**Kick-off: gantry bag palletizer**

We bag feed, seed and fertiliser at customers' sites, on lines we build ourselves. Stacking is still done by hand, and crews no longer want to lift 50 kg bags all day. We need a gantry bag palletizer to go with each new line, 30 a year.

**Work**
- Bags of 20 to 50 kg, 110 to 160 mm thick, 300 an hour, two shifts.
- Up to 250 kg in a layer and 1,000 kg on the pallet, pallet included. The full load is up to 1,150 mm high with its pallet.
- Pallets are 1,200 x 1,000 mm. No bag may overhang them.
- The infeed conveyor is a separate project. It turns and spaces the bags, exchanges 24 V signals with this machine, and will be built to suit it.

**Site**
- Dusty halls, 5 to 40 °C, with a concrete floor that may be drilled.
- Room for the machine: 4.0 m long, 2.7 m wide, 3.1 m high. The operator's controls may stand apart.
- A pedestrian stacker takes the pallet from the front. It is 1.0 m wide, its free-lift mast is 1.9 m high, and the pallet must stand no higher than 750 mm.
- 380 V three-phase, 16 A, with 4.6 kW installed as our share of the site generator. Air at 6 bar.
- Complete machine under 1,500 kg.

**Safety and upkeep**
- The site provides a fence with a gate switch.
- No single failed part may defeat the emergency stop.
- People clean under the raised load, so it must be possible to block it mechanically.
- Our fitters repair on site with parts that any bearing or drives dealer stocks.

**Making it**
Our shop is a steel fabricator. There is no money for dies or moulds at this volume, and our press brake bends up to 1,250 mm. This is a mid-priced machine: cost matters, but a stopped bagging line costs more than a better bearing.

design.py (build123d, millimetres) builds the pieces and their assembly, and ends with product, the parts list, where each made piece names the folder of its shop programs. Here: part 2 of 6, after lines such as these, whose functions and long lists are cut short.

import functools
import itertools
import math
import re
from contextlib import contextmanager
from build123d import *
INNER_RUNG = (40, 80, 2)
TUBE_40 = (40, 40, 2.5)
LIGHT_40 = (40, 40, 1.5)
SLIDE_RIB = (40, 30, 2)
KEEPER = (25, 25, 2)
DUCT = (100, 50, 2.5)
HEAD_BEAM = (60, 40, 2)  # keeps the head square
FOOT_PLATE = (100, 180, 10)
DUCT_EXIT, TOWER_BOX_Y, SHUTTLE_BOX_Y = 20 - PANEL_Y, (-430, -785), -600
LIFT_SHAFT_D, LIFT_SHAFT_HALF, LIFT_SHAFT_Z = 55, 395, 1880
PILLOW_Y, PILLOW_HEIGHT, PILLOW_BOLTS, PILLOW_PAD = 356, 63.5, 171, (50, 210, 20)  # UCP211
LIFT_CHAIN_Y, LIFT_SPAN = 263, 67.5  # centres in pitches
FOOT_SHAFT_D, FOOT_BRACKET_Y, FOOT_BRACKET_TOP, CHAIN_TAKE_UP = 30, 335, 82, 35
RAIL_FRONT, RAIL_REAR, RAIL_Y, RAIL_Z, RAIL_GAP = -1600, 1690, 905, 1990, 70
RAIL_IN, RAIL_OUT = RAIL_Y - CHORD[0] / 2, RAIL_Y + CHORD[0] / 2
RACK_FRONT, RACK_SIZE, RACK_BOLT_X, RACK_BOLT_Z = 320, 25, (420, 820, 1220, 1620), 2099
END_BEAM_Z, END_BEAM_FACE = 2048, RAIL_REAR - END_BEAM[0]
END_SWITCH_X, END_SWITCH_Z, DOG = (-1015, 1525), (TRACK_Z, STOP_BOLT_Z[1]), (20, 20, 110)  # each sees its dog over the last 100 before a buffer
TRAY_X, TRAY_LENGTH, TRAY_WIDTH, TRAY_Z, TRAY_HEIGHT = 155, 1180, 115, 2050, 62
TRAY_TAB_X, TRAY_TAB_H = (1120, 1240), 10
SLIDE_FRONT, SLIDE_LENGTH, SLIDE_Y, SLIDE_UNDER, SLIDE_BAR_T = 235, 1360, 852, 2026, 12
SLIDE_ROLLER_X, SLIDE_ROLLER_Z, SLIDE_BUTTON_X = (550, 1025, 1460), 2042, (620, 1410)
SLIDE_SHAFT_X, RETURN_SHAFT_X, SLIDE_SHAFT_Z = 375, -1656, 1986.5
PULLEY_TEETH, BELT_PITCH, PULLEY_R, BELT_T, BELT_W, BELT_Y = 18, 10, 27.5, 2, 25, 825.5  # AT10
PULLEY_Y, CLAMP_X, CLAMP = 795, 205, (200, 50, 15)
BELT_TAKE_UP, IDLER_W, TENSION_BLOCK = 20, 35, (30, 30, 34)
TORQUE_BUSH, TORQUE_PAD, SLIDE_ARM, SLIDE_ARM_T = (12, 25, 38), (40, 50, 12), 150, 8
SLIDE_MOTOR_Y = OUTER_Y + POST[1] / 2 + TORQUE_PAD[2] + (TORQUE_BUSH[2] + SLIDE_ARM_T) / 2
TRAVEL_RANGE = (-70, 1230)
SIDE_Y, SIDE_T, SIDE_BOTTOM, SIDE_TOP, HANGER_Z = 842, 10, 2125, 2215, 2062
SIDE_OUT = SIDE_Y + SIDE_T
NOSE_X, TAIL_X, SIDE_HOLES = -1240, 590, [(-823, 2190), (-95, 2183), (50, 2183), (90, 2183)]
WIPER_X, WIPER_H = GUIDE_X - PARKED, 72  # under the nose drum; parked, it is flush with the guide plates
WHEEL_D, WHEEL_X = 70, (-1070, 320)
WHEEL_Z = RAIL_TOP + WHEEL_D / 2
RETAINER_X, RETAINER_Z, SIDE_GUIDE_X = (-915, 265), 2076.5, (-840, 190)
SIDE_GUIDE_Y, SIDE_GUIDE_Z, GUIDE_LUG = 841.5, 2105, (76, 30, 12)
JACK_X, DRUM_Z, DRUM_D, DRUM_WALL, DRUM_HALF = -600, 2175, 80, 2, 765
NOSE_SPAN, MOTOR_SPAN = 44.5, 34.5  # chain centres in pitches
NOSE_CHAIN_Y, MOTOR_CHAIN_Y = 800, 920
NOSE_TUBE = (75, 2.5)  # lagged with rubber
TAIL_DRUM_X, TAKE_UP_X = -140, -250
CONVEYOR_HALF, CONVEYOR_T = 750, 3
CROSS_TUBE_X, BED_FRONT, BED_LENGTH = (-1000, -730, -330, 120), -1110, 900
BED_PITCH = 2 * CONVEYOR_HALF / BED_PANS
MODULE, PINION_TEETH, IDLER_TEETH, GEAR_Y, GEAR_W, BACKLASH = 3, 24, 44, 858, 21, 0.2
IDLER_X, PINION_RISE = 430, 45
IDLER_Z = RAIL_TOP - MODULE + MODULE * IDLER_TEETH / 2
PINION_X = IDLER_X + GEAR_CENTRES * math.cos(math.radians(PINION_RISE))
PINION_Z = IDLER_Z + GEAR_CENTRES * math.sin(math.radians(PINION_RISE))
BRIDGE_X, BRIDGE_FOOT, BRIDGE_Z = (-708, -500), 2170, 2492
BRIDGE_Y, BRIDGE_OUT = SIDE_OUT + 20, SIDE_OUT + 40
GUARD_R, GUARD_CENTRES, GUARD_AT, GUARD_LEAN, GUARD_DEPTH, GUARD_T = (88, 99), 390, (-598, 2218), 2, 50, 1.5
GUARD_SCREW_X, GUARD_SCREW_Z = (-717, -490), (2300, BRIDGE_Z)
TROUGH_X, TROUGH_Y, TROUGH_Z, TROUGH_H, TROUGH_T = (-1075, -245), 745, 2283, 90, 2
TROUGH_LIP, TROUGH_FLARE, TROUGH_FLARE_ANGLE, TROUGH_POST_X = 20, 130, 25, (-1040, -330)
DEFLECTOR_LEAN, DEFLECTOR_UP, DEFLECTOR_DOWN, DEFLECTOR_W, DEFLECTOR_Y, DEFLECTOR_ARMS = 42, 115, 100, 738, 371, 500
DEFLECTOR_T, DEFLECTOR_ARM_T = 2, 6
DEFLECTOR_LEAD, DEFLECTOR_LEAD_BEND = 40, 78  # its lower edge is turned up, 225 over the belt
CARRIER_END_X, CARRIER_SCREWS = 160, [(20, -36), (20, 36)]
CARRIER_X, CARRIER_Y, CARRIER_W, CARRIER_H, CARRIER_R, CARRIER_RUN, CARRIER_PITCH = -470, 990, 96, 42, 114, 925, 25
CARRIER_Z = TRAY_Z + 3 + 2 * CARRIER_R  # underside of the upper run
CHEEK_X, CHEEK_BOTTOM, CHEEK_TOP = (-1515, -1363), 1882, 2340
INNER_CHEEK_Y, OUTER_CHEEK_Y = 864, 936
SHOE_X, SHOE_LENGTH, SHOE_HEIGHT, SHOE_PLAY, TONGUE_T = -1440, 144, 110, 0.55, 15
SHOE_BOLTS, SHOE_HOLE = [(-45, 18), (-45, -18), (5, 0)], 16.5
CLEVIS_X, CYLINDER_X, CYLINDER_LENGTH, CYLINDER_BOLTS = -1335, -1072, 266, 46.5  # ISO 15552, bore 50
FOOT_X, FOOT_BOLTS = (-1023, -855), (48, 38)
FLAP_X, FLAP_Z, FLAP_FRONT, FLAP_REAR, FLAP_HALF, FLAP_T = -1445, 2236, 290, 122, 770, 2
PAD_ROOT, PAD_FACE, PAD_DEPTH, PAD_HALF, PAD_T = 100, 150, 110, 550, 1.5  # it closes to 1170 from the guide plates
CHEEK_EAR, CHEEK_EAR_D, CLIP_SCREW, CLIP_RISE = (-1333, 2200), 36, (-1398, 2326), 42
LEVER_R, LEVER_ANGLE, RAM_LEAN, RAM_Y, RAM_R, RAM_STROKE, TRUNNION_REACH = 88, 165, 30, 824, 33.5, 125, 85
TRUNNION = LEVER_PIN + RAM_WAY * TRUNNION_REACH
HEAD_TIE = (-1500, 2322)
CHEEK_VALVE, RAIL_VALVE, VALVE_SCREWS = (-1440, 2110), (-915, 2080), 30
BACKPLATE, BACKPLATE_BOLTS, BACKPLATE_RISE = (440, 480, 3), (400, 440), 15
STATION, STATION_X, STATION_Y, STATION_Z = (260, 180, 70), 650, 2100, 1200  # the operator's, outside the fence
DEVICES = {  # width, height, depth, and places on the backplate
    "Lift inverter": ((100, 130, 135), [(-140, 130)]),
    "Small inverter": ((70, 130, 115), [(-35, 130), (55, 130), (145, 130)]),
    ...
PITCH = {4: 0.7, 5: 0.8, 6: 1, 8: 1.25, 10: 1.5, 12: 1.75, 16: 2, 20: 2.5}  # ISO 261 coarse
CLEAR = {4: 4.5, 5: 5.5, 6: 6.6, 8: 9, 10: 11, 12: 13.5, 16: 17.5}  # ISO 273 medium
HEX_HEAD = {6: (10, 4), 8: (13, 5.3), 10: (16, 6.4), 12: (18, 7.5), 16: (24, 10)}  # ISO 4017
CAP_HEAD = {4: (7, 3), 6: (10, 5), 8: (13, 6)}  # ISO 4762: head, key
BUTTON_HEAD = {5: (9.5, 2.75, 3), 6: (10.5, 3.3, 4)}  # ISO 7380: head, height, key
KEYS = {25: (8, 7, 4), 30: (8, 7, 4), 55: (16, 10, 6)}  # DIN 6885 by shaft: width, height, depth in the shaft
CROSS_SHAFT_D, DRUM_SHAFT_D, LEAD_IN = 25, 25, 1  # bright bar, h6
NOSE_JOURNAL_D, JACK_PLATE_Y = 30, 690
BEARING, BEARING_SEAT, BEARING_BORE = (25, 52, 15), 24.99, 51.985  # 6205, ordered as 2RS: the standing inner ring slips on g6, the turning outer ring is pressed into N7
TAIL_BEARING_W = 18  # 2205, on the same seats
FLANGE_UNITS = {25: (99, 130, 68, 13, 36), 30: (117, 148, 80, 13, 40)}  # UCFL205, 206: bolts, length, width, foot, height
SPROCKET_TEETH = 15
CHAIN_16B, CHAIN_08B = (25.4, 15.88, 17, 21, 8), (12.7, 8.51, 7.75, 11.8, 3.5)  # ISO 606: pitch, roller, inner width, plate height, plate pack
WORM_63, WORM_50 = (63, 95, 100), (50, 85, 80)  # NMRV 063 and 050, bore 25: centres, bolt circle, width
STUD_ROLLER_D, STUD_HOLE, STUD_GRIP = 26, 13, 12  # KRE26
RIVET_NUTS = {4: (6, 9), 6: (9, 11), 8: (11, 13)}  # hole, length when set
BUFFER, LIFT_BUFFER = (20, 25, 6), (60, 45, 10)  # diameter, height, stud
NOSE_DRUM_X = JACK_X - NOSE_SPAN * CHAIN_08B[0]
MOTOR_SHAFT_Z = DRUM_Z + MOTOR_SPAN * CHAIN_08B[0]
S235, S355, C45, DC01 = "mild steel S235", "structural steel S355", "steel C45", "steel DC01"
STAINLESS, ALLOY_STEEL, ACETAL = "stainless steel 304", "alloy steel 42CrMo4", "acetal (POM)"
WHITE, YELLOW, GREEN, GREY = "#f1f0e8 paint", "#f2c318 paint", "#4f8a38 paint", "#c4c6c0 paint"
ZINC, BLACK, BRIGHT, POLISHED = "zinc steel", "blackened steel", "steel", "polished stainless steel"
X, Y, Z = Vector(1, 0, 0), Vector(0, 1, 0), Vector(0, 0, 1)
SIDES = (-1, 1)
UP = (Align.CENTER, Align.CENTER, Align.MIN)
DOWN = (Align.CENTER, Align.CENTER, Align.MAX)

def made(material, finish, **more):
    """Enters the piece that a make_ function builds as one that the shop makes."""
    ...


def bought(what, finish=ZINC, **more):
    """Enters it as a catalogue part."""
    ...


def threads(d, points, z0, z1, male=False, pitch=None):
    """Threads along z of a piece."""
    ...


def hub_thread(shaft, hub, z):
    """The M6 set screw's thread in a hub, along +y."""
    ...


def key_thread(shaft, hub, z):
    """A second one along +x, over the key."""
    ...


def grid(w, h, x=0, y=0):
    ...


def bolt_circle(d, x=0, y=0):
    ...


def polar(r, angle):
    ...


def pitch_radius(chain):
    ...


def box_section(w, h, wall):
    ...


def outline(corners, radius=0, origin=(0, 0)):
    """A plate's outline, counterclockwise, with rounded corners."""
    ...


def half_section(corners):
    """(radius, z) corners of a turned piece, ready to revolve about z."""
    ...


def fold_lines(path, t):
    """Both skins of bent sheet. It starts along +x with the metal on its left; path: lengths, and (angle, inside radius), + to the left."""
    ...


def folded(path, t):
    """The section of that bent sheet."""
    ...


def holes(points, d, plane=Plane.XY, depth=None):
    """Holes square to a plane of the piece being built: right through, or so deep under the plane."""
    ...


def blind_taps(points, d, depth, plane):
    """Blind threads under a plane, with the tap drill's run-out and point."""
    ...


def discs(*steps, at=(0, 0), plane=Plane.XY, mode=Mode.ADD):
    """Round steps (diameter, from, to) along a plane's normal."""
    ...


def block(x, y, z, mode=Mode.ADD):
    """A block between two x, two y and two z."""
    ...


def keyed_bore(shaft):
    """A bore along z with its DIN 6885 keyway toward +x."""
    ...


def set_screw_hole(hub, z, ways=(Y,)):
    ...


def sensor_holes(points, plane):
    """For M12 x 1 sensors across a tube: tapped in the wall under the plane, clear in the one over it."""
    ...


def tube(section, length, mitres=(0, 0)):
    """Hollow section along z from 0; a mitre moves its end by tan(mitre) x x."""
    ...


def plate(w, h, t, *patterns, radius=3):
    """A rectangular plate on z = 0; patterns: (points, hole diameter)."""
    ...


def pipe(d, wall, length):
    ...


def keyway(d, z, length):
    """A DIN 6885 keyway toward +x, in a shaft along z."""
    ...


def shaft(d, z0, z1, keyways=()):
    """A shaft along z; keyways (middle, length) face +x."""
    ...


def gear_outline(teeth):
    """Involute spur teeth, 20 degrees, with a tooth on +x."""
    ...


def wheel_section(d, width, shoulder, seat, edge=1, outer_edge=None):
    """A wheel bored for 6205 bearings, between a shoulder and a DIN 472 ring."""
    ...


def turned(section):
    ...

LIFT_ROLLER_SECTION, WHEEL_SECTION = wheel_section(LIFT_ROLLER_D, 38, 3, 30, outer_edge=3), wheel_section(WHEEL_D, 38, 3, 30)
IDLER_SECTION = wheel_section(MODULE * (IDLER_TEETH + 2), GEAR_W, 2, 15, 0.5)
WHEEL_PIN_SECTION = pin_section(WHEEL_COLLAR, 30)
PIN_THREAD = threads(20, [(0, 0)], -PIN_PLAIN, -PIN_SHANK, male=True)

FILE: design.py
@made(DC01, WHITE)
def make_carrier_tray():
    """Along z from its front end; x runs down the wall that lies on the rail."""
    with BuildPart() as part:
        extrude(folded([TRAY_HEIGHT - 4, (90, 2), TRAY_WIDTH - 8, (90, 2), TRAY_HEIGHT - 4], 2), -TRAY_LENGTH)
        block((-TRAY_TAB_H, 0), (TRAY_WIDTH - 2, TRAY_WIDTH), [TRAY_X - x for x in TRAY_TAB_X])
        holes([(TRAY_Z + TRAY_HEIGHT - RACK_BOLT_Z, TRAY_X - x) for x in RACK_BOLT_X[:3]], CLEAR[8], Plane.XZ, 5)
        holes([(CARRIER_Y - RAIL_OUT + y, TRAY_X - CARRIER_END_X - x) for x, y in CARRIER_SCREWS], RIVET_NUTS[6][0], Plane.YZ)
    return part.part


# ======================================================================== Slide plate
@made(STAINLESS, POLISHED)
def make_slide_deck():
    return plate(SLIDE_LENGTH, 2 * SLIDE_Y - 8, 1.5)


@made(STAINLESS, POLISHED)
def make_slide_rib():
    return tube(SLIDE_RIB, 2 * (SLIDE_Y - SLIDE_BAR_T))


@made(STAINLESS, POLISHED)
def make_slide_bar():
    level = SLIDE_ROLLER_Z - SLIDE_UNDER - SLIDE_RIB[1] / 2
    with BuildPart() as part:
        Box(SLIDE_BAR_T, SLIDE_RIB[1], SLIDE_LENGTH, align=UP)
        holes([(level, x - SLIDE_FRONT) for x in SLIDE_ROLLER_X], STUD_HOLE, Plane.YZ)
        holes([(level, x - SLIDE_FRONT) for x in SLIDE_BUTTON_X], 6, Plane.YZ)
    return part.part


def dog():
    with BuildPart() as part:
        Box(*DOG, align=UP)
    return part.part


@made(STAINLESS, POLISHED)
def make_slide_dog():
    return dog()


BUTTON_SECTION = [(3.3, 0), (10, 0), (10, 18.3), (9, 19.3), (5.5, 19.3), (5.5, 11), (3.3, 11)]
BUTTON_SHIM, BUTTON_SHIMS = 1.6, 2  # none to four washers under each button set 1.5 of play a side
CLAMP_SCREWS = grid(50, 34) + grid(150, 34)


@made("phosphor bronze", "bronze")
def make_slide_button():
    return turned(BUTTON_SECTION)


@made(STAINLESS, POLISHED)
def make_clamp_pad():
    return plate(CLAMP[0], CLAMP[1] + 4, SLIDE_UNDER - SLIDE_SHAFT_Z - PULLEY_R - BELT_T, (CLAMP_SCREWS, 8))


# ======================================================================== Shuttle
@made(S235, WHITE)
def make_shuttle_side():
    """Drawn about the jack shaft."""
    local = lambda points: [(x - JACK_X, z - DRUM_Z) for x, z in points]
    hanger = lambda x0, x1: [(x0, SIDE_BOTTOM), (x0, HANGER_Z), (x1, HANGER_Z), (x1, SIDE_BOTTOM)]
    half, sole = GUIDE_LUG[0] / 2, SIDE_GUIDE_Z + STUD_GRIP
    arch = lambda x: [(x + s * dx, z) for s in SIDES for dx, z in [(half, SIDE_BOTTOM), (half, sole), (22, sole), (22, sole + 24)][::-s]]  # over a side guide's nut
    rear = END_BEAM_FACE - BUFFER[1] - TRAVEL_RANGE[1]
    corners = [(NOSE_X, SIDE_BOTTOM), *hanger(WIPER_X, WIPER_X + 48), *hanger(-1050, RETAINER_X[0] + 20),
               *arch(SIDE_GUIDE_X[0]), *arch(SIDE_GUIDE_X[1]), *hanger(RETAINER_X[1] - 20, rear),
               (500, SIDE_BOTTOM), (TAIL_X, 2170), (TAIL_X, 2285), (565, 2305), (442, 2305), (410, SIDE_TOP), (NOSE_X, SIDE_TOP)]
    with BuildPart() as part:
        extrude(outline(corners, 3, (JACK_X, DRUM_Z)), SIDE_T)
        with BuildSketch():
            with Locations((NOSE_DRUM_X - JACK_X, 30)):
                SlotCenterToCenter(60, 33, rotation=90)  # the nose drum drops in
            with Locations((TAIL_DRUM_X - JACK_X, 0)):
                SlotCenterToCenter(30, 25.3)  # take-up
        extrude(amount=SIDE_T, mode=Mode.SUBTRACT)
        holes([(0, 0)], 34)
        holes(local([(PINION_X, PINION_Z)]), 40)
        holes(local([(x, WHEEL_Z) for x in WHEEL_X]), 20.1)
        holes(local([(IDLER_X, IDLER_Z)]), 16.1)
        holes(local([(x + s * FLANGE_UNITS[25][0] / 2, DRUM_Z) for x in (NOSE_DRUM_X, JACK_X) for s in SIDES]), 10)
        holes(local([(PINION_X + s * FLANGE_UNITS[CROSS_SHAFT_D][0] / 2, PINION_Z) for s in SIDES]), 10)
        holes(local([(x, RETAINER_Z) for x in RETAINER_X]), STUD_HOLE)
        holes(local(bolt_circle(WORM_63[1], PINION_X, PINION_Z)), CLEAR[8])
        holes(local(SIDE_HOLES), 14)
    return part.part


@made(S235, WHITE)
def make_cross_tube():
    return tube(TUBE_40, 2 * SIDE_Y)


@made(S235, WHITE)
def make_wiper():
    """Holds the layer back while the slide plate is drawn out under it."""
    return plate(2 * SIDE_Y, WIPER_H, 3)


@made(DC01, WHITE)
def make_bed_pan():
    with BuildPart() as part:
        extrude(folded([16.5, (90, 1.5), BED_PITCH - 8, (90, 1.5), 16.5], 1.5), BED_LENGTH)
    return part.part


@made(S235, WHITE)
def make_shuttle_dog():
    return dog()


@made(S235, WHITE)
def make_side_roller_lug():
    return plate(*GUIDE_LUG, ([(0, SIDE_GUIDE_Y - SIDE_OUT + GUIDE_LUG[1] / 2)], STUD_HOLE))


@made(S235, WHITE)
def make_take_up_lug():
    return plate(28, 40, 8, ([(0, 0)], CLEAR[10]))


@made(C45, BLACK)
def make_wheel():
    return turned(WHEEL_SECTION)


@made(C45, ZINC, threads=PIN_THREAD)
def make_wheel_pin():
    return turned(WHEEL_PIN_SECTION)


GEAR_BUSH_SECTION = [(8.05, 0), (15.5, 0), (16, 0.5), (16, 8), (BEARING_SEAT / 2, 8), (BEARING_SEAT / 2, 22.2), (12, 22.7), (8.55, 22.7), (8.05, 22.2)]


@made(C45, BLACK)
def make_gear_bush():
    return turned(GEAR_BUSH_SECTION)


@made(C45, ZINC)
def make_idler_gear():
    with BuildPart() as part:
        revolve(half_section(IDLER_SECTION), Axis.Z)
        extrude(gear_outline(IDLER_TEETH), GEAR_W, mode=Mode.INTERSECT)
    return part.part


PINION_TIP, PINION_HUB, PINION_LENGTH = MODULE * (PINION_TEETH + 2) / 2, 50, 37
PINION_SECTION = [(12.5, 0.5), (13, 0), (PINION_TIP, 0), (PINION_TIP, GEAR_W), (PINION_HUB / 2, GEAR_W), (PINION_HUB / 2, PINION_LENGTH - 1),
                  (PINION_HUB / 2 - 1, PINION_LENGTH), (13, PINION_LENGTH), (12.5, PINION_LENGTH - 0.5)]


@made(C45, ZINC)
def make_pinion():
    with BuildPart() as part:
        revolve(half_section(PINION_SECTION), Axis.Z)
        extrude(gear_outline(PINION_TEETH), PINION_LENGTH, mode=Mode.INTERSECT)
        keyed_bore(CROSS_SHAFT_D)
        set_screw_hole(PINION_HUB, 29, (X, Y))
    return part.part


GUARD_KEYWAY, NOSE_KEYWAY = (MOTOR_CHAIN_Y - 10, 25), (NOSE_CHAIN_Y - 10, 25)


@made(C45, BRIGHT)
def make_jack_shaft():
    return shaft(DRUM_SHAFT_D, JACK_PLATE_Y - 40, MOTOR_CHAIN_Y + 12, [GUARD_KEYWAY, NOSE_KEYWAY])


@made(S235, WHITE)
def make_jack_plate():
    # Spans two cross tubes inside the belt, and carries the jack shaft's inner bearing
    front, rear = (x - s * TUBE_40[0] / 2 - JACK_X for x, s in zip(CROSS_TUBE_X[1:3], SIDES))
    with BuildPart() as part:
        extrude(outline([(front, -35), (rear, -35), (rear, 35), (front, 35)], 3), 10)
        holes([(0, 0)], 34)
        holes([(s * FLANGE_UNITS[25][0] / 2, 0) for s in SIDES], 10)
    return part.part


NOSE_HUB_R = NOSE_TUBE[0] / 2 - NOSE_TUBE[1] - 0.05
NOSE_STUB_SECTION = [(0, DRUM_HALF - 22), (NOSE_HUB_R - 1, DRUM_HALF - 22), (NOSE_HUB_R, DRUM_HALF - 21), (NOSE_HUB_R, DRUM_HALF + 3),
                     (NOSE_JOURNAL_D / 2 + 3, DRUM_HALF + 3), (NOSE_JOURNAL_D / 2, DRUM_HALF + 10), (NOSE_JOURNAL_D / 2, SIDE_Y - 8), (BEARING_SEAT / 2, SIDE_Y - 2),
                     (BEARING_SEAT / 2, SIDE_OUT + 39), (11.5, SIDE_OUT + 40), (0, SIDE_OUT + 40)]  # hub and journal in one, so that the weld lies at the tube


@made(S355, GREY)
def make_nose_drive_stub():
    with BuildPart() as part:
        revolve(half_section(NOSE_STUB_SECTION), Axis.Z)
        keyway(NOSE_JOURNAL_D, *NOSE_KEYWAY)
    return part.part


@made(S355, GREY)
def make_nose_stub():
    return turned(NOSE_STUB_SECTION)


@made(S235, GREY)
def make_nose_tube():
    return pipe(*NOSE_TUBE, 2 * DRUM_HALF)


@made(C45, BRIGHT)
def make_tail_shaft():
    with BuildPart() as part:
        add(shaft(DRUM_SHAFT_D, -SIDE_OUT - 28, SIDE_OUT + 28))
        holes([(0, s * (SIDE_OUT + 14)) for s in SIDES], 10, Plane.YZ)  # take-up screws
    return part.part


@made(S235, GREY)
def make_drum_tube():
    return pipe(DRUM_D, DRUM_WALL, 2 * DRUM_HALF)


DRUM_BORE = DRUM_D - 2 * DRUM_WALL - 0.1
DRUM_HUB_SECTION = wheel_section(DRUM_BORE, TAIL_BEARING_W + 9, 4, TAIL_BEARING_W)


@made(S235, GREY)
def make_drum_hub():
    return turned(DRUM_HUB_SECTION)


def bridge_post(k):
    with BuildPart() as part:
        extrude(box_section(*TUBE_40), BRIDGE_Z - 20 - BRIDGE_FOOT)
        holes([(GUARD_SCREW_X[k] - BRIDGE_X[k], GUARD_SCREW_Z[0] - BRIDGE_FOOT)], RIVET_NUTS[6][0], Plane.XZ.offset(20), 10)
    return part.part


@made(S235, WHITE)
def make_front_bridge_post():
    return bridge_post(0)


@made(S235, WHITE)
def make_rear_bridge_post():
    return bridge_post(1)


@made(S235, WHITE)
def make_bridge_rung():
    with BuildPart() as part:
        extrude(box_section(*TUBE_40), BRIDGE_X[1] - BRIDGE_X[0] + 40)
        holes([(0, BRIDGE_X[0] - 20 - x) for x in GUARD_SCREW_X], RIVET_NUTS[6][0], Plane((-20, 0, 0), Y, -X), 10)
    return part.part


@made(S235, WHITE)
def make_front_bridge_tube():
    return tube(TUBE_40, 2 * BRIDGE_OUT)


@made(S235, WHITE)
def make_rear_bridge_tube():
    with BuildPart() as part:
        extrude(box_section(*TUBE_40), BRIDGE_OUT, both=True)
        sensor_holes([(0, 0)], Plane.ZX)  # for the bag sensor
        holes([(0, SHUTTLE_BOX_Y + s * VALVE_SCREWS / 2) for s in SIDES], RIVET_NUTS[4][0], Plane((0, 20, 0), X, Y), 10)
    return part.part


@made(S235, WHITE)
def make_belt_motor_plate():
    with BuildPart() as part:
        extrude(outline([(-88, BRIDGE_Z - 15 - MOTOR_SHAFT_Z), (75, BRIDGE_Z - 15 - MOTOR_SHAFT_Z), (75, 65), (-88, 65)], 4), 8)
        with BuildSketch():
            SlotCenterToCenter(10, 36, rotation=90)
            with Locations(*bolt_circle(WORM_63[1])):
                SlotCenterToCenter(10, CLEAR[8], rotation=90)  # the gearmotor rises to tension the chain
        extrude(amount=8, mode=Mode.SUBTRACT)
    return part.part


@made(S235, WHITE)
def make_motor_gusset():
    return plate(140, 166, 8, ([(0, 20), (0, 60)], 13))


def guard_path():
    small, large = (r - GUARD_T for r in GUARD_R)
    taper = math.degrees(math.asin((large - small) / GUARD_CENTRES))
    side = GUARD_CENTRES * math.cos(math.radians(taper))
    return taper, side, [side / 2 - 0.25, (180 + 2 * taper, large), side, (180 - 2 * taper, small), side / 2 - 0.25]


@made(DC01, YELLOW)
def make_guard_rim():
    """About the lower arc's centre, with +x toward the upper one."""
    taper, side, path = guard_path()
    seam = polar(GUARD_R[0], -90 - taper) + polar(side / 2 + 0.25, -taper)
    with BuildPart() as part:
        extrude(Location(seam, (0, 0, -taper)) * folded(path, GUARD_T), GUARD_DEPTH)
    return part.part


@made(DC01, YELLOW)
def make_guard_face():
    taper, (small, large), top = guard_path()[0], GUARD_R, Vector(GUARD_CENTRES, 0)
    with BuildPart() as part:
        with BuildSketch():
            with BuildLine():
                CenterArc((0, 0), small, 90 + taper, 180 - 2 * taper)
                CenterArc(top, large, -90 - taper, 180 + 2 * taper)
                for s in SIDES:
                    Line(polar(small, s * (90 + taper)), top + polar(large, s * (90 + taper)))
            make_face()
        extrude(amount=GUARD_T)
    return part.part


@made(DC01, YELLOW)
def make_guard_tab():
    return plate(42, 40, 3, ([(-12, 0)], 7))


@made(DC01, YELLOW)
def make_trough_side():
    """x runs forward from its rear end, y outward, and z = 0 is its middle."""
    length, web = TROUGH_X[1] - TROUGH_X[0], TROUGH_H - 4 * TROUGH_T
    lipped = folded([TROUGH_LIP - 4, (90, 2), web, (90, 2), TROUGH_LIP - 4], TROUGH_T)
    flared = folded([15, (TROUGH_FLARE_ANGLE, 2), TROUGH_FLARE - 15], TROUGH_T)
    with BuildPart() as part:
        extrude(Plane((0, TROUGH_LIP, TROUGH_H / 2), -Y, X) * lipped, length)
        extrude(Pos(length, 0, -web / 2) * flared, web)
    return part.part


@made(S235, YELLOW)
def make_trough_stay():
    with BuildPart() as part:
        Cylinder(10, SIDE_Y - TROUGH_Y - TROUGH_T, align=DOWN)
        blind_taps([(0, 0)], 10, 22, Plane.XY)
    return part.part


@made(S235, WHITE)
def make_trough_post():
    return plate(40, 86, 6, ([(0, TROUGH_Z - SIDE_TOP - 43)], CLEAR[10]))


DEFLECTOR_SCREWS = (25, 70)


@made(S235, WHITE)
def make_deflector_arm():
    """x runs down the slope from its tip; the deflector lies on y = 0."""
    with BuildPart() as part:
        extrude(folded([85, (DEFLECTOR_LEAN, DEFLECTOR_ARM_T), 36], DEFLECTOR_ARM_T), 20, both=True)
        holes([(85 - d, 0) for d in DEFLECTOR_SCREWS], 6, Plane.XZ)
    return part.part


@made(STAINLESS, POLISHED)
def make_deflector():
    # One half of the sloping plate, so that its lip fits the brake
    path = [DEFLECTOR_LEAD, (DEFLECTOR_LEAD_BEND, 3), DEFLECTOR_DOWN + DEFLECTOR_UP, (90, 3), 12]
    foot = fold_lines(path, DEFLECTOR_T)[0][2] @ 0
    with BuildPart() as part:
        extrude(Rot(0, 0, -DEFLECTOR_LEAD_BEND) * Pos(-foot) * folded(path, DEFLECTOR_T), DEFLECTOR_W / 2, both=True)
        holes([(DEFLECTOR_DOWN + d, s * DEFLECTOR_ARMS / 2) for d in DEFLECTOR_SCREWS for s in SIDES], 7, Plane.XZ)
    return part.part


@made(S235, WHITE)
def make_carrier_arm():
    """x runs up the shuttle's side, y outward."""
    rise = CARRIER_Z - BRIDGE_FOOT
    with BuildPart() as part:
        extrude(folded([rise - 20, (90, 12), CARRIER_Y + CARRIER_W / 2 - SIDE_OUT - 20], 8), 22, both=True)
        holes([(CARRIER_Y - SIDE_OUT + y, 0) for _, y in CARRIER_SCREWS], 6, Plane.YZ)
    return part.part


# ======================================================================== Head and flap
def on_cheek(points):
    """Cheeks are drawn about the flap's shaft."""
    return [(x - FLAP_X, z - FLAP_Z) for x, z in points]


CHEEK_BOLTS = [(SHOE_X + x, RAIL_Z + z) for x, z in SHOE_BOLTS]


@made(S235, WHITE)
def make_outer_cheek():
    front, rear = CHEEK_X
    with BuildPart() as part:
        with BuildSketch() as face:
            Polygon(*on_cheek([(front, CHEEK_BOTTOM), (rear, CHEEK_BOTTOM), (rear, CHEEK_TOP), (-1448, CHEEK_TOP), (front, 2180)]), align=None)
            fillet(face.vertices().sort_by(Axis.Y)[2:], 45)
            fillet(face.vertices().sort_by(Axis.Y)[:2], 12)
            SlotCenterPoint(*on_cheek([(rear, CHEEK_EAR[1]), CHEEK_EAR]), CHEEK_EAR_D)
        extrude(amount=8)
        holes(on_cheek(CHEEK_BOLTS), CLEAR[10])
        holes(on_cheek([(-1420, 2322), CHEEK_EAR]), 12.5)
        holes(on_cheek([(CHEEK_VALVE[0] + s * VALVE_SCREWS / 2, CHEEK_VALVE[1]) for s in SIDES] + [CLIP_SCREW]), 4)
    return part.part


@made(S235, WHITE)
def make_inner_cheek():
    (front, rear), (x, _, z) = CHEEK_X, TRUNNION
    corners = [(front, CHEEK_BOTTOM), (rear, CHEEK_BOTTOM), (rear, 2285), (-1440, z + 18), (x - 18, z + 18), (x - 18, z - 15), (front, 2270)]
    with BuildPart() as part:
        extrude(outline(corners, 12, (FLAP_X, FLAP_Z)), 10)
        with BuildSketch(), Locations((50, 0)):
            SlotCenterToCenter(100, 28)  # the flap's shaft goes in from the rear
        extrude(amount=10, mode=Mode.SUBTRACT)
        holes(on_cheek(CHEEK_BOLTS) + [(0, s * FLANGE_UNITS[25][0] / 2) for s in SIDES], 10)
        holes(on_cheek([(x, z)]), 12.2)
    return part.part


@made(S235, WHITE)
def make_trunnion_plate():
    (w, h, wall), x, z = HEAD_BEAM, HEAD_TIE[0] - TRUNNION.X, HEAD_TIE[1] - TRUNNION.Z
    with BuildPart() as part:
        extrude(outline([(-20, -16), (x - 40, z - 30), (x + 40, z - 30), (x + 40, z + 30), (-20, z + 30)], 10), 10)
        holes([(0, 0)], 12.2)
        with BuildSketch(), Locations((x, z)):
            RectangleRounded(w + 0.3, h + 0.3, 2 * wall)
        extrude(amount=10, mode=Mode.SUBTRACT)
    return part.part


@made(S235, WHITE)
def make_head_tie():
    return tube(HEAD_BEAM, 2 * INNER_CHEEK_Y)


SHOE_DEPTH = OUTER_CHEEK_Y - RAIL_Y - TONGUE_T / 2
SHOE_LIP, FLOATING_LIP = (OUTER_CHEEK_Y - RAIL_OUT - play for play in (SHOE_PLAY, 2))  # the near rail guides the head; the far shoes float


def shoe(lip):
    # Half of an H that slides between the chords
    with BuildPart() as part:
        Box(SHOE_LENGTH, SHOE_HEIGHT, lip, align=UP)
        Box(SHOE_LENGTH, RAIL_GAP - 2 * SHOE_PLAY, SHOE_DEPTH, align=UP)
        holes(SHOE_BOLTS, SHOE_HOLE)
    return part.part


@made(ACETAL, "white plastic")
def make_head_shoe():
    return shoe(SHOE_LIP)


@made(ACETAL, "white plastic")
def make_floating_shoe():
    return shoe(FLOATING_LIP)


@made(S235, ZINC)
def make_shoe_sleeve():
    return pipe(16, 2.5, OUTER_CHEEK_Y - INNER_CHEEK_Y - 10)  # the cheek bolts clamp steel, not acetal


@made(S235, ZINC)
def make_tongue():
    eye, half = CLEVIS_X - SHOE_X, SHOE_LENGTH / 2
    with BuildPart() as part:
        extrude(outline([(-half, -32), (half - 10, -32), (half + 8, -18), (eye + 18, -18), (eye + 18, 18), (half + 8, 18), (half - 10, 32), (-half, 32)], 8), TONGUE_T)
        holes(SHOE_BOLTS, SHOE_HOLE)
        holes([(eye, 0)], 16.1)
    return part.part


@made(S235, WHITE)
def make_foot_base():
    return plate(110, 78, 6, (grid(*FOOT_BOLTS), 7))


@made(S235, WHITE)
def make_foot_flange():
    """About the cylinder's axis, with +x outward."""
    with BuildPart() as part:
        extrude(outline([(-33, -33), (31, -33), (31, -85), (45, -85), (45, 33), (-33, 33)], 2), 6)
        holes([(0, 0)], 46)
        holes(grid(CYLINDER_BOLTS, CYLINDER_BOLTS), CLEAR[8])
    return part.part


@made(S235, GREEN)
def make_flap_sheet():
    return plate(FLAP_FRONT + FLAP_REAR, 2 * FLAP_HALF, FLAP_T)


@made(DC01, GREEN)
def make_flap_pad():
    """x runs from the flap's sheet to the face that meets the layer."""
    leg = PAD_DEPTH - 2 * PAD_T
    with BuildPart() as part:
        extrude(folded([leg, (90, PAD_T), PAD_FACE - 4 * PAD_T, (90, PAD_T), leg], PAD_T), PAD_HALF, both=True)
    return part.part


@made(S235, GREEN)
def make_flap_lip():
    # A welded tube for the rolled edge, which is longer than the brake
    return pipe(14, 2, 2 * FLAP_HALF)


@made(S235, WHITE)
def make_flap_rib():
    with BuildPart() as part:
        extrude(outline([(20 - FLAP_FRONT, -12.5), (FLAP_REAR - 4, -12.5), (FLAP_REAR - 4, 19), (-30, 19), (20 - FLAP_FRONT, -4)], 3), 5)
        holes([(0, 0)], 25.2)
        block((-12.6, 12.6), (-13, 0), (0, 5), Mode.SUBTRACT)
    return part.part


@made(S355, WHITE)
def make_flap_shaft():
    return shaft(DRUM_SHAFT_D, -INNER_CHEEK_Y - 50, INNER_CHEEK_Y + 50)


@made(S235, WHITE)
def make_flap_lever():
    with BuildPart() as part:
        with BuildSketch():
            Circle(23)
            SlotCenterPoint((LEVER_R / 2, 0), (LEVER_R, 0), 32)
        extrude(amount=TONGUE_T)
        holes([(0, 0)], 25.2)
        holes([(LEVER_R, 0)], 16.1)
    return part.part


def device_screws(name):
    (_, h, _), places = DEVICES[name]
    return [(x, y + s * (h / 2 + 7)) for x, y in places for s in SIDES]


@made(S235, ZINC)
def make_backplate():
    return plate(*BACKPLATE, (grid(*BACKPLATE_BOLTS), 7), ([p for name in DEVICES for p in device_screws(name)], 4))


STATION_SCREWS = grid(STATION[0] - 20, STATION[1] - 20)


@made(S235, WHITE)
def make_station_post():
    return tube(LIGHT_40, STATION_Z + 60 - FOOT_PLATE[2])


@made(S235, WHITE)
def make_station_plate():
    return plate(*STATION[:2], 3, (STATION_SCREWS, 7))


# ======================================================================== Bought: fasteners
def hexagon(flats, z0, z1, mode=Mode.ADD):
    with BuildSketch(Plane.XY.offset(z0), mode=Mode.PRIVATE) as face:
        RegularPolygon(flats / 2, 6, major_radius=False)
    extrude(face.sketch, z1 - z0, mode=mode)


def hex_bolt(d, length):
    with BuildPart() as part:
        discs((d, -length, 0))
        hexagon(HEX_HEAD[d][0], 0, HEX_HEAD[d][1])
    return part.part


def cap_screw(d, length):
    with BuildPart() as part:
        discs((d, -length, 0), (CAP_HEAD[d][0], 0, d))
        hexagon(CAP_HEAD[d][1], 0.45 * d, d, Mode.SUBTRACT)
    return part.part


def button_screw(d, length):
    head, high, key = BUTTON_HEAD[d]
    with BuildPart() as part:
        revolve(half_section([(0, -length), (d / 2, -length), (d / 2, 0), (head / 2, 0), (head / 2, 0.15 * high), (0.45 * head, 0.4 * high), (0.23 * head, high), (0, high)]), Axis.Z)
        hexagon(key, 0.4 * high, high, Mode.SUBTRACT)
    return part.part


def nut(d, flats, high):
    with BuildPart() as part:
        hexagon(flats, 0, high)
        holes([(0, 0)], d)
    return part.part


def ring(bore, outside, width, gap=0):
    with BuildPart() as part:
        discs((outside, 0, width))
        holes([(0, 0)], bore)
        if gap:
            block((0, outside), (-gap / 2, gap / 2), (0, width), Mode.SUBTRACT)
    return part.part


def key(w, h, length):
    """Its bottom lies on x = 0, its length along z."""
    with BuildPart() as part:
        with BuildSketch(Plane.YZ):
            SlotOverall(length, w, rotation=90)
        extrude(amount=h)
    return part.part


@bought("ISO4017 M8x12")
def make_bolt_m8x12():
    return hex_bolt(8, 12)


@bought("ISO4017 M8x16 with thread lock")
def make_bolt_m8x16():
    return hex_bolt(8, 16)


@bought("ISO4017 M8x25 with thread lock")
def make_bolt_m8x25():
    return hex_bolt(8, 25)


@bought("ISO4017 M8x70 with thread lock")
def make_bolt_m8x70():
    return hex_bolt(8, 70)


@bought("ISO4017 M10x25 with thread lock")
def make_bolt_m10x25():
    return hex_bolt(10, 25)


@bought("ISO4017 M10x30 with thread lock")
def make_bolt_m10x30():
    return hex_bolt(10, 30)


@bought("ISO4017 M10x40 with thread lock")
def make_bolt_m10x40():
    return hex_bolt(10, 40)


@bought("ISO4017 M10x70")
def make_bolt_m10x70():
    return hex_bolt(10, 70)


@bought("ISO4017 M10x80 with thread lock")
def make_bolt_m10x80():
    return hex_bolt(10, 80)


@bought("ISO4017 M10x130")
def make_bolt_m10x130():
    return hex_bolt(10, 130)


@bought("ISO4017 M12x25 with thread lock")
def make_bolt_m12x25():
    return hex_bolt(12, 25)


@bought("ISO4017 M12x30 with thread lock")
def make_bolt_m12x30():
    return hex_bolt(12, 30)


@bought("ISO4017 M12x50 with thread lock")
def make_bolt_m12x50():
    return hex_bolt(12, 50)


@bought("ISO4017 M12x70 with thread lock")
def make_bolt_m12x70():
    return hex_bolt(12, 70)


@bought("ISO4017 M12x100 with thread lock")
def make_bolt_m12x100():
    return hex_bolt(12, 100)


@bought("ISO4017 M16x45 with thread lock")
def make_bolt_m16x45():
    return hex_bolt(16, 45)


@bought("ISO4017 M16x55 with thread lock")
def make_bolt_m16x55():
    return hex_bolt(16, 55)


@bought("ISO4017 M16x80 with thread lock")
def make_bolt_m16x80():
    return hex_bolt(16, 80)


@bought("ISO7380 M5x10 with thread lock")
def make_button_screw_m5x10():
    return button_screw(5, 10)


@bought("ISO7380 M6x10 with thread lock")
def make_button_screw_m6x10():
    return button_screw(6, 10)


@bought("ISO7380 M6x12 with thread lock")
def make_button_screw_m6x12():
    return button_screw(6, 12)


@bought("ISO4762 M4x8")
def make_cap_screw_m4x8():
    return cap_screw(4, 8)


@bought("ISO4762 M4x30 with thread lock")
def make_cap_screw_m4x30():
    return cap_screw(4, 30)


@bought("ISO4762 M6x12 with thread lock")
def make_cap_screw_m6x12():
    return cap_screw(6, 12)


@bought("ISO4762 M6x25 with thread lock")
def make_cap_screw_m6x25():
    return cap_screw(6, 25)


@bought("ISO4762 M6x70")
def make_cap_screw_m6x70():
    return cap_screw(6, 70)


@bought("ISO4762 M8x20 with thread lock")
def make_cap_screw_m8x20():
    return cap_screw(8, 20)


@bought("ISO4762 M8x25 with thread lock")
def make_cap_screw_m8x25():
    return cap_screw(8, 25)


@bought("ISO4026 M6x8 with thread lock", BLACK)
def make_set_screw():
    with BuildPart() as part:
        discs((6, -8, 0))
        hexagon(3, -3.1, 0, Mode.SUBTRACT)
    return part.part


@bought("ISO4032 M20 with thread lock")
def make_pin_nut():
    return nut(20, 30, 18)


@bought("ISO4032 M10")
def make_take_up_nut():
    return nut(10, 16, 8.4)


@bought("ISO4032 M12")
def make_nut_m12():
    return nut(12, 18, 10.8)


@bought("ISO4032 M16")
def make_gear_nut():
    return nut(16, 24, 14.8)


@bought("ISO7089 M16")
def make_washer_m16():
    return ring(17, 30, 3)


@bought("ISO7089 M12")
def make_washer_m12():
    return ring(13, 24, 2.5)


@bought("ISO7089 M10")
def make_washer_m10():
    return ring(10.5, 20, 2)


@bought("hardened clamping washer DIN 6340, 10.5 x 28 x 4", material=C45)
def make_large_washer():
    return ring(10.5, 28, 4)

@bought("hardened clamping washer DIN 6340, 17 x 45 x 6", material=C45)
def make_seat_washer():
    return ring(17, 45, 6)


@bought("hardened clamping washer DIN 6340, 21 x 50 x 6", material=C45)
def make_pin_washer():
    return ring(21, 50, 6)


@bought("large washer ISO 7093, 6.4 x 18 x 1.6", material=STAINLESS)
def make_button_washer():
    return ring(6.4, 18, BUTTON_SHIM)


@bought("ISO2338 12x40", BRIGHT)
def make_anchor_dowel():
    with BuildPart() as part:
        discs((12, 0, 40))
        chamfer(part.edges().filter_by(GeomType.CIRCLE), 1.2)
    return part.part


@bought("ISO4032 M10x1 with thread lock")
def make_stud_nut():
    return nut(10, 16, 8.4)


@bought("ISO7040 M6")
def make_keeper_nut():
    with BuildPart() as part:
        add(nut(6, 10, 5.2))
        add(ring(6, 9, 7))
    return part.part


@bought("ISO4035 M12x1")
def make_sensor_nut():
    return nut(12, 18, 6)


def rivet_nut(d):
    return ring(d, *RIVET_NUTS[d])  # its sunk head and its bulge behind the wall are left out


@bought("steel rivet nut M4", material=S235, threads=threads(4, [(0, 0)], RIVET_NUTS[4][1], 0))
def make_rivet_nut_m4():
    return rivet_nut(4)


@bought("steel rivet nut M6", material=S235, threads=threads(6, [(0, 0)], RIVET_NUTS[6][1], 0))
def make_rivet_nut_m6():
    return rivet_nut(6)


@bought("steel rivet nut M8", material=S235, threads=threads(8, [(0, 0)], RIVET_NUTS[8][1], 0))
def make_rivet_nut_m8():
    return rivet_nut(8)


@bought("grommet for a 25 hole in 2.5 sheet", "black rubber", material="rubber EPDM")
def make_grommet():
    with BuildPart() as part:
        discs((28, -2.5, 0), (25, 0, DUCT[2]), (28, DUCT[2], DUCT[2] + 2.5))
        holes([(0, 0)], 19)
    return part.part


def liner(w, h, wall):
    with BuildPart() as part:
        with BuildSketch(Plane.XY.offset(-2)):
            RectangleRounded(w - 2 * wall, h - 2 * wall, wall)
            RectangleRounded(w - 2 * wall - 3, h - 2 * wall - 3, 0.5, mode=Mode.SUBTRACT)
        extrude(amount=24)
    return part.part


@bought("self-adhesive rubber strip 24 x 1.5, 75 long", "black rubber", material="rubber EPDM")
def make_eye_liner():
    return liner(*KEEPER)


@bought("self-adhesive rubber strip 24 x 1.5, 215 long", "black rubber", material="rubber EPDM")
def make_wide_eye_liner():
    return liner(*INNER_RUNG)


CONDUIT_TIES, CONDUIT_OFFSET = ((-620, -1), (-200, 1)), 26  # x, and below or above the lower chord's middle


@bought("cable tie 370 x 7.6", "white plastic", material="PA6")
def make_cable_tie():
    # Round a chord and the conduit; its head is left out
    loop = outline([(-25, -45), (25, -45), (47, CONDUIT_OFFSET - 5), (47, CONDUIT_OFFSET + 9), (27, 45), (-25, 45)], 4)
    band = offset(loop, 1.5) - loop
    with BuildPart() as part:
        extrude(band, 3.8, both=True)
    return part.part


@bought("P-clip for a 21 conduit", material=DC01)
def make_conduit_clip():
    """Its tab lies on z = 0, about its screw."""
    with BuildPart() as part:
        block((-6, 6), (-7, CLIP_RISE), (0, 1.5))
        discs((24, -6, 6), at=(CLIP_RISE, 12.5), plane=Plane.YZ)
        holes([(CLIP_RISE, 12.5)], 21.5, Plane.YZ)
        holes([(0, 0)], CLEAR[4])
    return part.part


@bought("ring terminal M8 for 6 mm2", material="copper")
def make_earth_lug():
    with BuildPart() as part:
        add(ring(8.4, 15, 1.5))
        block((-3, 3), (-22, -6), (0, 1.5))
        block((-3, 3), (-22, -12), (0, 6))
    return part.part


@bought("ring nut M22 x 1 for panel switches", "black plastic", material="PA6", threads=threads(22, [(0, 0)], 0, 7, pitch=1))
def make_switch_nut():
    return nut(22, 27, 7)


@bought("circlip DIN 471 25 x 1.2", BLACK, material="spring steel", flexible=True)
def make_shaft_circlip():
    return ring(23.9, 30, 1.2, 3)


@bought("circlip DIN 472 52 x 2", BLACK, material="spring steel", flexible=True)
def make_bore_circlip():
    return ring(46, 55, 2, 8)


@bought("parallel key DIN 6885 A 8 x 7 x 25", BRIGHT, material=C45)
def make_short_key():
    return key(8, 7, 25)


@bought("parallel key DIN 6885 A 8 x 7 x 63", BRIGHT, material=C45)
def make_long_key():
    return key(8, 7, 63)


@bought("parallel key DIN 6885 A 16 x 10 x 56", BRIGHT, material=C45)
def make_sprocket_key():
    return key(16, 10, 56)


@bought("parallel key DIN 6885 A 16 x 10 x 125", BRIGHT, material=C45)
def make_reducer_key():
    return key(16, 10, 125)


@bought("clevis pin 16 x 38 with groove", material=C45)
def make_clevis_pin():
    with BuildPart() as part:
        discs((22, 0, 3), (16, -32.3, 0), (12, -33.65, -32.3), (16, -38, -33.65))
    return part.part


@bought("DIN6799 12", BLACK)
def make_clevis_clip():
    return ring(12, 23, 1.3, 10.3)


@bought("shoulder screw ISO 7379 12 x 12, M10", BLACK, material=ALLOY_STEEL, threads=threads(10, [(0, 0)], 0, -16, male=True))
def make_trunnion_screw():
    with BuildPart() as part:
        discs((10, -16, 0), (12, 0, 12), (18, 12, 21))
        hexagon(6, 16, 21, Mode.SUBTRACT)
    return part.part


def buffer(d, high, stud):
    with BuildPart() as part:
        discs((stud, -10, 0), (d, 0, high))
    return part.part


@bought("rubber buffer 20 x 25 with M6 stud", "black rubber", material="rubber NR", grams=18, threads=threads(6, [(0, 0)], 0, -10, male=True))
def make_buffer():
    return buffer(*BUFFER)


@bought("rubber buffer 60 x 45 with M10 stud", "black rubber", material="rubber NR", grams=210, threads=threads(10, [(0, 0)], 0, -10, male=True))
def make_lift_buffer():
    return buffer(*LIFT_BUFFER)


@bought("bonded torque-arm bush 12 x 25 x 38, with steel sleeves", BLACK, material=S235, grams=60)
def make_torque_bush():
    bore, outside, length = TORQUE_BUSH
    with BuildPart() as part:
        discs((17, -length / 2, length / 2), (outside, 1.5 - length / 2, length / 2 - 1.5))
        holes([(0, 0)], bore + 0.1)
    return part.part


# ======================================================================== Bought: bearings
@bought("BEARING 6205", BRIGHT)
def make_bearing_inner():
    return ring(BEARING[0], 35.2, BEARING[2])


@bought("BEARING 6205", BRIGHT)
def make_bearing_outer():
    return ring(35.3, BEARING[1], BEARING[2])


TAIL_BEARING = "self-aligning ball bearing 2205-2RS"  # it allows 1.5 degrees; the belt bends the tail shaft by 0.84


@bought(TAIL_BEARING, BRIGHT, material="bearing steel 100Cr6", grams=55)
def make_tail_bearing_inner():
    with BuildPart() as part:
        discs((35.2, 0, TAIL_BEARING_W), (44, 3, TAIL_BEARING_W - 3))  # with both rows of balls
        holes([(0, 0)], BEARING[0])
    return part.part


@bought(TAIL_BEARING, BRIGHT, material="bearing steel 100Cr6", grams=105)
def make_tail_bearing_outer():
    with BuildPart() as part:
        add(ring(35.3, BEARING[1], TAIL_BEARING_W))
        with Locations((0, 0, TAIL_BEARING_W / 2)):
            Cylinder(44.1 / 2, TAIL_BEARING_W - 5.94, mode=Mode.SUBTRACT)
    return part.part


def flange_housing(d):
    bolts, length, width, foot, high = FLANGE_UNITS[d]
    ear, boss = (length - bolts) / 2, width / 2
    lean = math.degrees(math.acos((boss - ear) / (bolts / 2)))
    a, b = polar(boss, lean), Vector(bolts / 2, 0) + polar(ear, lean)
    with BuildPart() as part:
        with BuildSketch():
            Polygon((b.X, -b.Y), (b.X, b.Y), (a.X, a.Y), (-a.X, a.Y), (-b.X, b.Y), (-b.X, -b.Y), (-a.X, -a.Y), (a.X, -a.Y), align=None)
            Circle(boss)
            with Locations((-bolts / 2, 0), (bolts / 2, 0)):
                Circle(ear)
        extrude(amount=foot)
        discs((width - 4, foot, high - 11))
        holes([(0, 0)], d + 20.1)
        holes([(-bolts / 2, 0), (bolts / 2, 0)], 16)  # on M10 bolts it shifts 3 each way, to line up a shaft or tension a short chain
    return part.part


def bearing_insert(d, z0, z1):
    """The turning ring of a housed unit, with a set screw 5 from its end."""
    with BuildPart() as part:
        discs((d + 20, z0, z1 - 11), (d + 14, z1 - 11, z1))
        holes([(0, 0)], d)
        set_screw_hole(d + 14, z1 - 5)
    return part.part


UCFL205, UCFL206, UCP211 = "flange ball bearing unit UCFL205", "flange ball bearing unit UCFL206", "pillow block ball bearing UCP211"


@bought(UCFL205, "#8d908c paint", material="cast iron", grams=450)
def make_small_flange_housing():
    return flange_housing(25)


@bought(UCFL205, BRIGHT, material="bearing steel 100Cr6", grams=190, threads=hub_thread(25, 39, 31))
def make_small_flange_bearing():
    return bearing_insert(25, 2, FLANGE_UNITS[25][4])


@bought(UCFL206, "#8d908c paint", material="cast iron", grams=620)
def make_flange_housing():
    return flange_housing(30)


@bought(UCFL206, BLACK, material="bearing steel 100Cr6", grams=310, threads=hub_thread(30, 44, 35))
def make_flange_bearing():
    return bearing_insert(30, 2, FLANGE_UNITS[30][4])


@bought(UCP211, "#8d908c paint", material="cast iron", grams=2500)
def make_pillow_housing():
    """Its base lies toward -x."""
    with BuildPart() as part:
        discs((123, -20, 20))
        block((-PILLOW_HEIGHT, 0), (-58, 58), (-18, 18))
        block((-PILLOW_HEIGHT, 23 - PILLOW_HEIGHT), (-109.5, 109.5), (-30, 30))
        holes([(0, 0)], LIFT_SHAFT_D + 20.1)
        with BuildSketch(Plane.YZ), Locations(*[(s * PILLOW_BOLTS / 2, 0) for s in SIDES]):
            SlotOverall(25, 20)
        extrude(amount=-PILLOW_HEIGHT, mode=Mode.SUBTRACT)
    return part.part


@bought(UCP211, BLACK, material="bearing steel 100Cr6", grams=1100, threads=hub_thread(55, 69, 28))
def make_pillow_bearing():
    return bearing_insert(LIFT_SHAFT_D, -22, 33)


STUD_ROLLER = "stud track roller KRE26 with needle bearing and eccentric collar, M10 x 1"


@bought(STUD_ROLLER, BRIGHT, material="bearing steel 100Cr6", threads=threads(10, [(0, 0)], -11, -23, male=True, pitch=1))
def make_track_roller_stud():
    with BuildPart() as part:
        discs((10, -23, -10), (STUD_HOLE - 0.03, -10, 0), (16, 0, 13))  # the collar is 0.5 off centre, which sets the play; drawn centred
        hexagon(5, 8, 13, Mode.SUBTRACT)
    return part.part


@bought(STUD_ROLLER, BRIGHT, material="bearing steel 100Cr6")
def make_track_roller():
    with BuildPart() as part:
        discs((STUD_ROLLER_D, 1, 13))
        holes([(0, 0)], 16.1)
    return part.part


@bought("support washer DIN 988 S 25 x 35 x 2", BRIGHT, material="spring steel")
def make_support_washer():
    return ring(25.1, 35, 2)


@bought("set collar DIN 705 A 25", material=S235, threads=[{"male": False, "d": 8, "pitch": PITCH[8], "from": [20, 0, 8], "to": [12.5, 0, 8]}])
def make_set_collar():
    with BuildPart() as part:
        add(ring(25, 40, 16))
        holes([(0, 8)], 8, Plane.YZ.offset(20), 20)
    return part.part


@bought("ISO4026 M8x10 with thread lock", BLACK)
def make_collar_screw():
    with BuildPart() as part:
        discs((8, -10, 0))
        hexagon(4, -4, 0, Mode.SUBTRACT)
    return part.part


# ======================================================================== Bought: chains and belts
def sprocket(chain, bore, hub, length):
    """Teeth about z = 0 with a gap on +x, hub toward -z."""
    pitch, roller, inner = chain[:3]
    r, half, seat = pitch_radius(chain), 0.46 * inner, roller / 2 + 0.1
    with BuildPart() as part:
        with BuildSketch():
            Circle(r + 0.28 * pitch)
            with PolarLocations(r, SPROCKET_TEETH):
                Circle(seat, mode=Mode.SUBTRACT)
                flank = polar(seat, 120)
                Polygon((flank.X, -flank.Y), (flank.X + 0.52 * pitch, -flank.Y - 0.3 * pitch), (flank.X + 0.52 * pitch, flank.Y + 0.3 * pitch), (flank.X, flank.Y), align=None, mode=Mode.SUBTRACT)
        extrude(amount=half, both=True)
        discs((hub, half - length, -half))
        keyed_bore(bore)
        set_screw_hole(hub, -0.6 * length)
    return part.part


def roller_chain(chain, span, phase=0):
    # A loop from a sprocket at the origin to one on +x. Its link plates are drawn as two bands
    pitch, roller, inner, high, pack = chain
    r, centres, wrap = pitch_radius(chain), span * pitch, SPROCKET_TEETH / 2

    def roller_at(s):
        turn, s = divmod(s % (2 * (wrap + span)), wrap + span)
        point = polar(r, 90 + 180 * s / wrap) if s < wrap else Vector((s - wrap) * pitch, -r)
        return Vector(centres, 0) - point if turn else point

    with BuildPart() as part:
        with BuildSketch(Plane.XY.offset(inner / 2), Plane.XY.offset(-inner / 2 - pack)), Locations((centres / 2, 0)):
            SlotCenterToCenter(centres, 2 * r + high)
            SlotCenterToCenter(centres, 2 * r - high, mode=Mode.SUBTRACT)
        extrude(amount=pack)
        with Locations(*[roller_at(wrap / 2 + phase + k) for k in range(round(2 * (wrap + span)))]):
            Cylinder(roller / 2, inner)
    return part.part


def belt_loop(centres, r, t, width):
    with BuildPart() as part:
        with BuildSketch(), Locations((centres / 2, 0)):
            SlotCenterToCenter(centres, 2 * (r + t))
            SlotCenterToCenter(centres, 2 * r, mode=Mode.SUBTRACT)
        extrude(amount=width / 2, both=True)
    return part.part


@bought("sprocket 16B-1, 15 teeth, bore 55 with keyway", BLACK, material=C45, threads=hub_thread(55, 92, -36))
def make_lift_sprocket():
    return sprocket(CHAIN_16B, LIFT_SHAFT_D, 92, 60)


@bought("sprocket 16B-1, 15 teeth, bore 30 with keyway", BLACK, material=C45, threads=hub_thread(30, 60, -24))
def make_foot_sprocket():
    return sprocket(CHAIN_16B, FOOT_SHAFT_D, 60, 40)


@bought("sprocket 08B-1, 15 teeth, bore 25 with keyway", BLACK, material=C45, threads=hub_thread(25, 45, -16.8))
def make_belt_sprocket():
    return sprocket(CHAIN_08B, 25, 45, 28)


@bought("sprocket 08B-1, 15 teeth, bore 30 with keyway", BLACK, material=C45, threads=hub_thread(30, 47, -16.8))
def make_nose_sprocket():
    return sprocket(CHAIN_08B, NOSE_JOURNAL_D, 47, 28)


@bought("roller chain ISO 606 16B-1, 150 links, breaks at 60 kN", BLACK, material=C45, grams=10300)
def make_lift_chain():
    return roller_chain(CHAIN_16B, LIFT_SPAN)


@bought("roller chain ISO 606 08B-1, 84 links", BLACK, material=C45, grams=750)
def make_motor_chain():
    return roller_chain(CHAIN_08B, MOTOR_SPAN)


@bought("roller chain ISO 606 08B-1, 104 links", BLACK, material=C45, grams=920)
def make_nose_chain():
    return roller_chain(CHAIN_08B, NOSE_SPAN, -SPROCKET_TEETH / 4)


def pulley_rim(middle):
    """AT10 teeth between two flanges, about that z."""
    with BuildSketch(Plane.XY.offset(middle), mode=Mode.PRIVATE) as teeth:
        Circle(PULLEY_R)
        with PolarLocations(PULLEY_R, PULLEY_TEETH):
            Rectangle(5, 5.5, mode=Mode.SUBTRACT)
    extrude(teeth.sketch, 13.5, both=True)
    discs((62, middle - 15.5, middle - 13.5), (62, middle + 13.5, middle + 15.5))


@bought("timing pulley AT10, 18 teeth, for 25 mm belt, bore 25 with keyway", "aluminium", material="aluminium 6061-T6", threads=hub_thread(25, 46, 7) + key_thread(25, 46, 7))
def make_slide_pulley():
    with BuildPart() as part:
        pulley_rim(BELT_Y - PULLEY_Y)
        discs((46, 0, 15))
        keyed_bore(CROSS_SHAFT_D)
        set_screw_hole(46, 7, (X, Y))
    return part.part


RETURN_PULLEY = "idler timing pulley AT10, 18 teeth, for 25 mm belt, on two sealed ball bearings, bore 12"


@bought(RETURN_PULLEY, BRIGHT, material="bearing steel 100Cr6")
def make_return_bearing():
    with BuildPart() as part:
        discs((20, -IDLER_W / 2, IDLER_W / 2))
        holes([(0, 0)], 12.05)
    return part.part


@bought(RETURN_PULLEY, "aluminium", material="aluminium 6061-T6")
def make_return_pulley():
    with BuildPart() as part:
        pulley_rim(0)
        holes([(0, 0)], 20.1)
    return part.part


def keyed_shafting(z0, z1):
    # Sold by the metre with its DIN 6885 keyway from end to end
    w, _, sunk = KEYS[CROSS_SHAFT_D]
    with BuildPart() as part:
        add(shaft(CROSS_SHAFT_D, z0, z1))
        block((CROSS_SHAFT_D / 2 - sunk, CROSS_SHAFT_D), (-w / 2, w / 2), (z0, z1), Mode.SUBTRACT)
    return part.part


@bought("ground keyed shafting 25 h7, cut to 2180", BRIGHT, material=C45)
def make_slide_shaft():
    return keyed_shafting(-RAIL_OUT - 40, SLIDE_MOTOR_Y + 120)


@bought("ground keyed shafting 25 h7, cut to 1794", BRIGHT, material=C45)
def make_travel_shaft():
    half = GEAR_Y + PINION_LENGTH + 2
    return keyed_shafting(-half, half)


@bought("open timing belt 25 AT10, 424 teeth, polyurethane with steel cords", "white plastic", material="TPU", grams=680)
def make_slide_belt():
    return belt_loop(SLIDE_SHAFT_X - RETURN_SHAFT_X, PULLEY_R, BELT_T, BELT_W)  # its teeth are left out


@bought("clamp plate for timing belt 25 AT10", "aluminium", material="aluminium 6061-T6")
def make_belt_clamp():
    with BuildPart() as part:
        Box(*CLAMP, align=UP)
        with GridLocations(BELT_PITCH, 0, CLAMP[0] // BELT_PITCH, 1):
            Box(6, CLAMP[1], 5, mode=Mode.SUBTRACT)  # ten teeth of each end of the belt
        holes(CLAMP_SCREWS, CLEAR[8])
    return part.part


@bought("two-ply polyurethane conveyor belt 1560 x 3 with two guide strips, spliced on the shuttle", "#1f5a3c rubber", material="TPU", grams=12200)
def make_conveyor_belt():
    centres, strip = TAIL_DRUM_X - NOSE_DRUM_X, DRUM_HALF + 9
    with BuildPart() as part:
        add(belt_loop(centres, DRUM_D / 2, CONVEYOR_T, 2 * strip + 12))
        with Locations((0, 0, -strip), (0, 0, strip)):
            add(belt_loop(centres, DRUM_D / 2 - 5, 5, 8))  # beside the drums' ends, they keep the short, wide belt on track
    return part.part


@bought("drum lagging, rubber sheet 2.5, cold bonded", "black rubber", material="rubber NR")
def make_drum_lagging():
    return pipe(DRUM_D, (DRUM_D - NOSE_TUBE[0]) / 2, 2 * DRUM_HALF)


@bought("fixed end bracket of the cable carrier, with its first links", "#77777a plastic", material="PA6", grams=330)
def make_carrier_end():
    half, length = CARRIER_W / 2, 195
    with BuildPart() as part:
        block((0, length), (0, CARRIER_H), (-half, half))
        block((0, length), (5, CARRIER_H - 5), (5 - half, half - 5), Mode.SUBTRACT)
        block((0, 40), (5, CARRIER_H), (-half, half), Mode.SUBTRACT)
        holes(CARRIER_SCREWS, CLEAR[6], Plane.XZ)
    return part.part


@bought("closed cable carrier 42 x 96, bend radius 114, with moving end bracket", "#77777a plastic", material="PA6", grams=2450)
def make_cable_carrier():
    # Its links are hinged, reach on to the fixed end and roll down into the tray. They are drawn as one piece that goes with the shuttle
    inner, outer, half, tail = CARRIER_R - CARRIER_H / 2, CARRIER_R + CARRIER_H / 2, CARRIER_W / 2, 25
    with BuildPart() as part:
        extrude(folded([CARRIER_RUN, (-180, inner), tail], CARRIER_H), half, both=True)
        extrude(Pos(0, 5) * folded([CARRIER_RUN, (-180, inner + 5), tail], CARRIER_H - 10), half - 5, both=True, mode=Mode.SUBTRACT)
        block((0, 40), (5, CARRIER_H), (-half, half), Mode.SUBTRACT)
        holes(CARRIER_SCREWS, CLEAR[6], Plane.XZ)
        seams = [Plane((CARRIER_RUN - k * CARRIER_PITCH, CARRIER_H / 2, 0), Z, X) for k in range(1, 35)]
        seams += [Plane(Vector(CARRIER_RUN, -inner) + polar(CARRIER_R, a), Z, polar(1, a - 90)) for a in range(84, -90, -12)]
        with BuildSketch(*seams):
            Rectangle(CARRIER_W + 4, CARRIER_H + 4)
            Rectangle(CARRIER_W - 3, CARRIER_H - 6, mode=Mode.SUBTRACT)
        extrude(amount=2.5, both=True, mode=Mode.SUBTRACT)
    return part.part


# ======================================================================== Bought: gearmotors
def motor_body(plane, d, body, cowl, box=40):
    """A finned three-phase motor along a plane's normal, with its terminal box toward the plane's +x."""
    r = d / 2
    with BuildSketch(plane.offset(15), mode=Mode.PRIVATE) as fins:
        Circle(r - 10)
        with PolarLocations(r - 7, 24):
            Rectangle(14, 5)
    extrude(fins.sketch, body)
    discs((d - 10, 0, 15), plane=plane)
    end = 15 + body + cowl
    revolve(plane * half_section([(0, end - cowl), (r, end - cowl), (r, end - 35), (r - 8, end - 12), (r - 25, end), (0, end)]), Axis(plane.origin, plane.z_dir))
    with BuildSketch(plane.offset(end), mode=Mode.PRIVATE) as grille, PolarLocations(r / 2.6, 16):
        Rectangle(r / 2.4, 4)
    extrude(grille.sketch, -3, mode=Mode.SUBTRACT)
    with BuildSketch(plane.offset(25), mode=Mode.PRIVATE) as terminal_box, Locations((r + box - 30, 0)):
        RectangleRounded(60, 96, 8)
    extrude(terminal_box.sketch, body - 20)
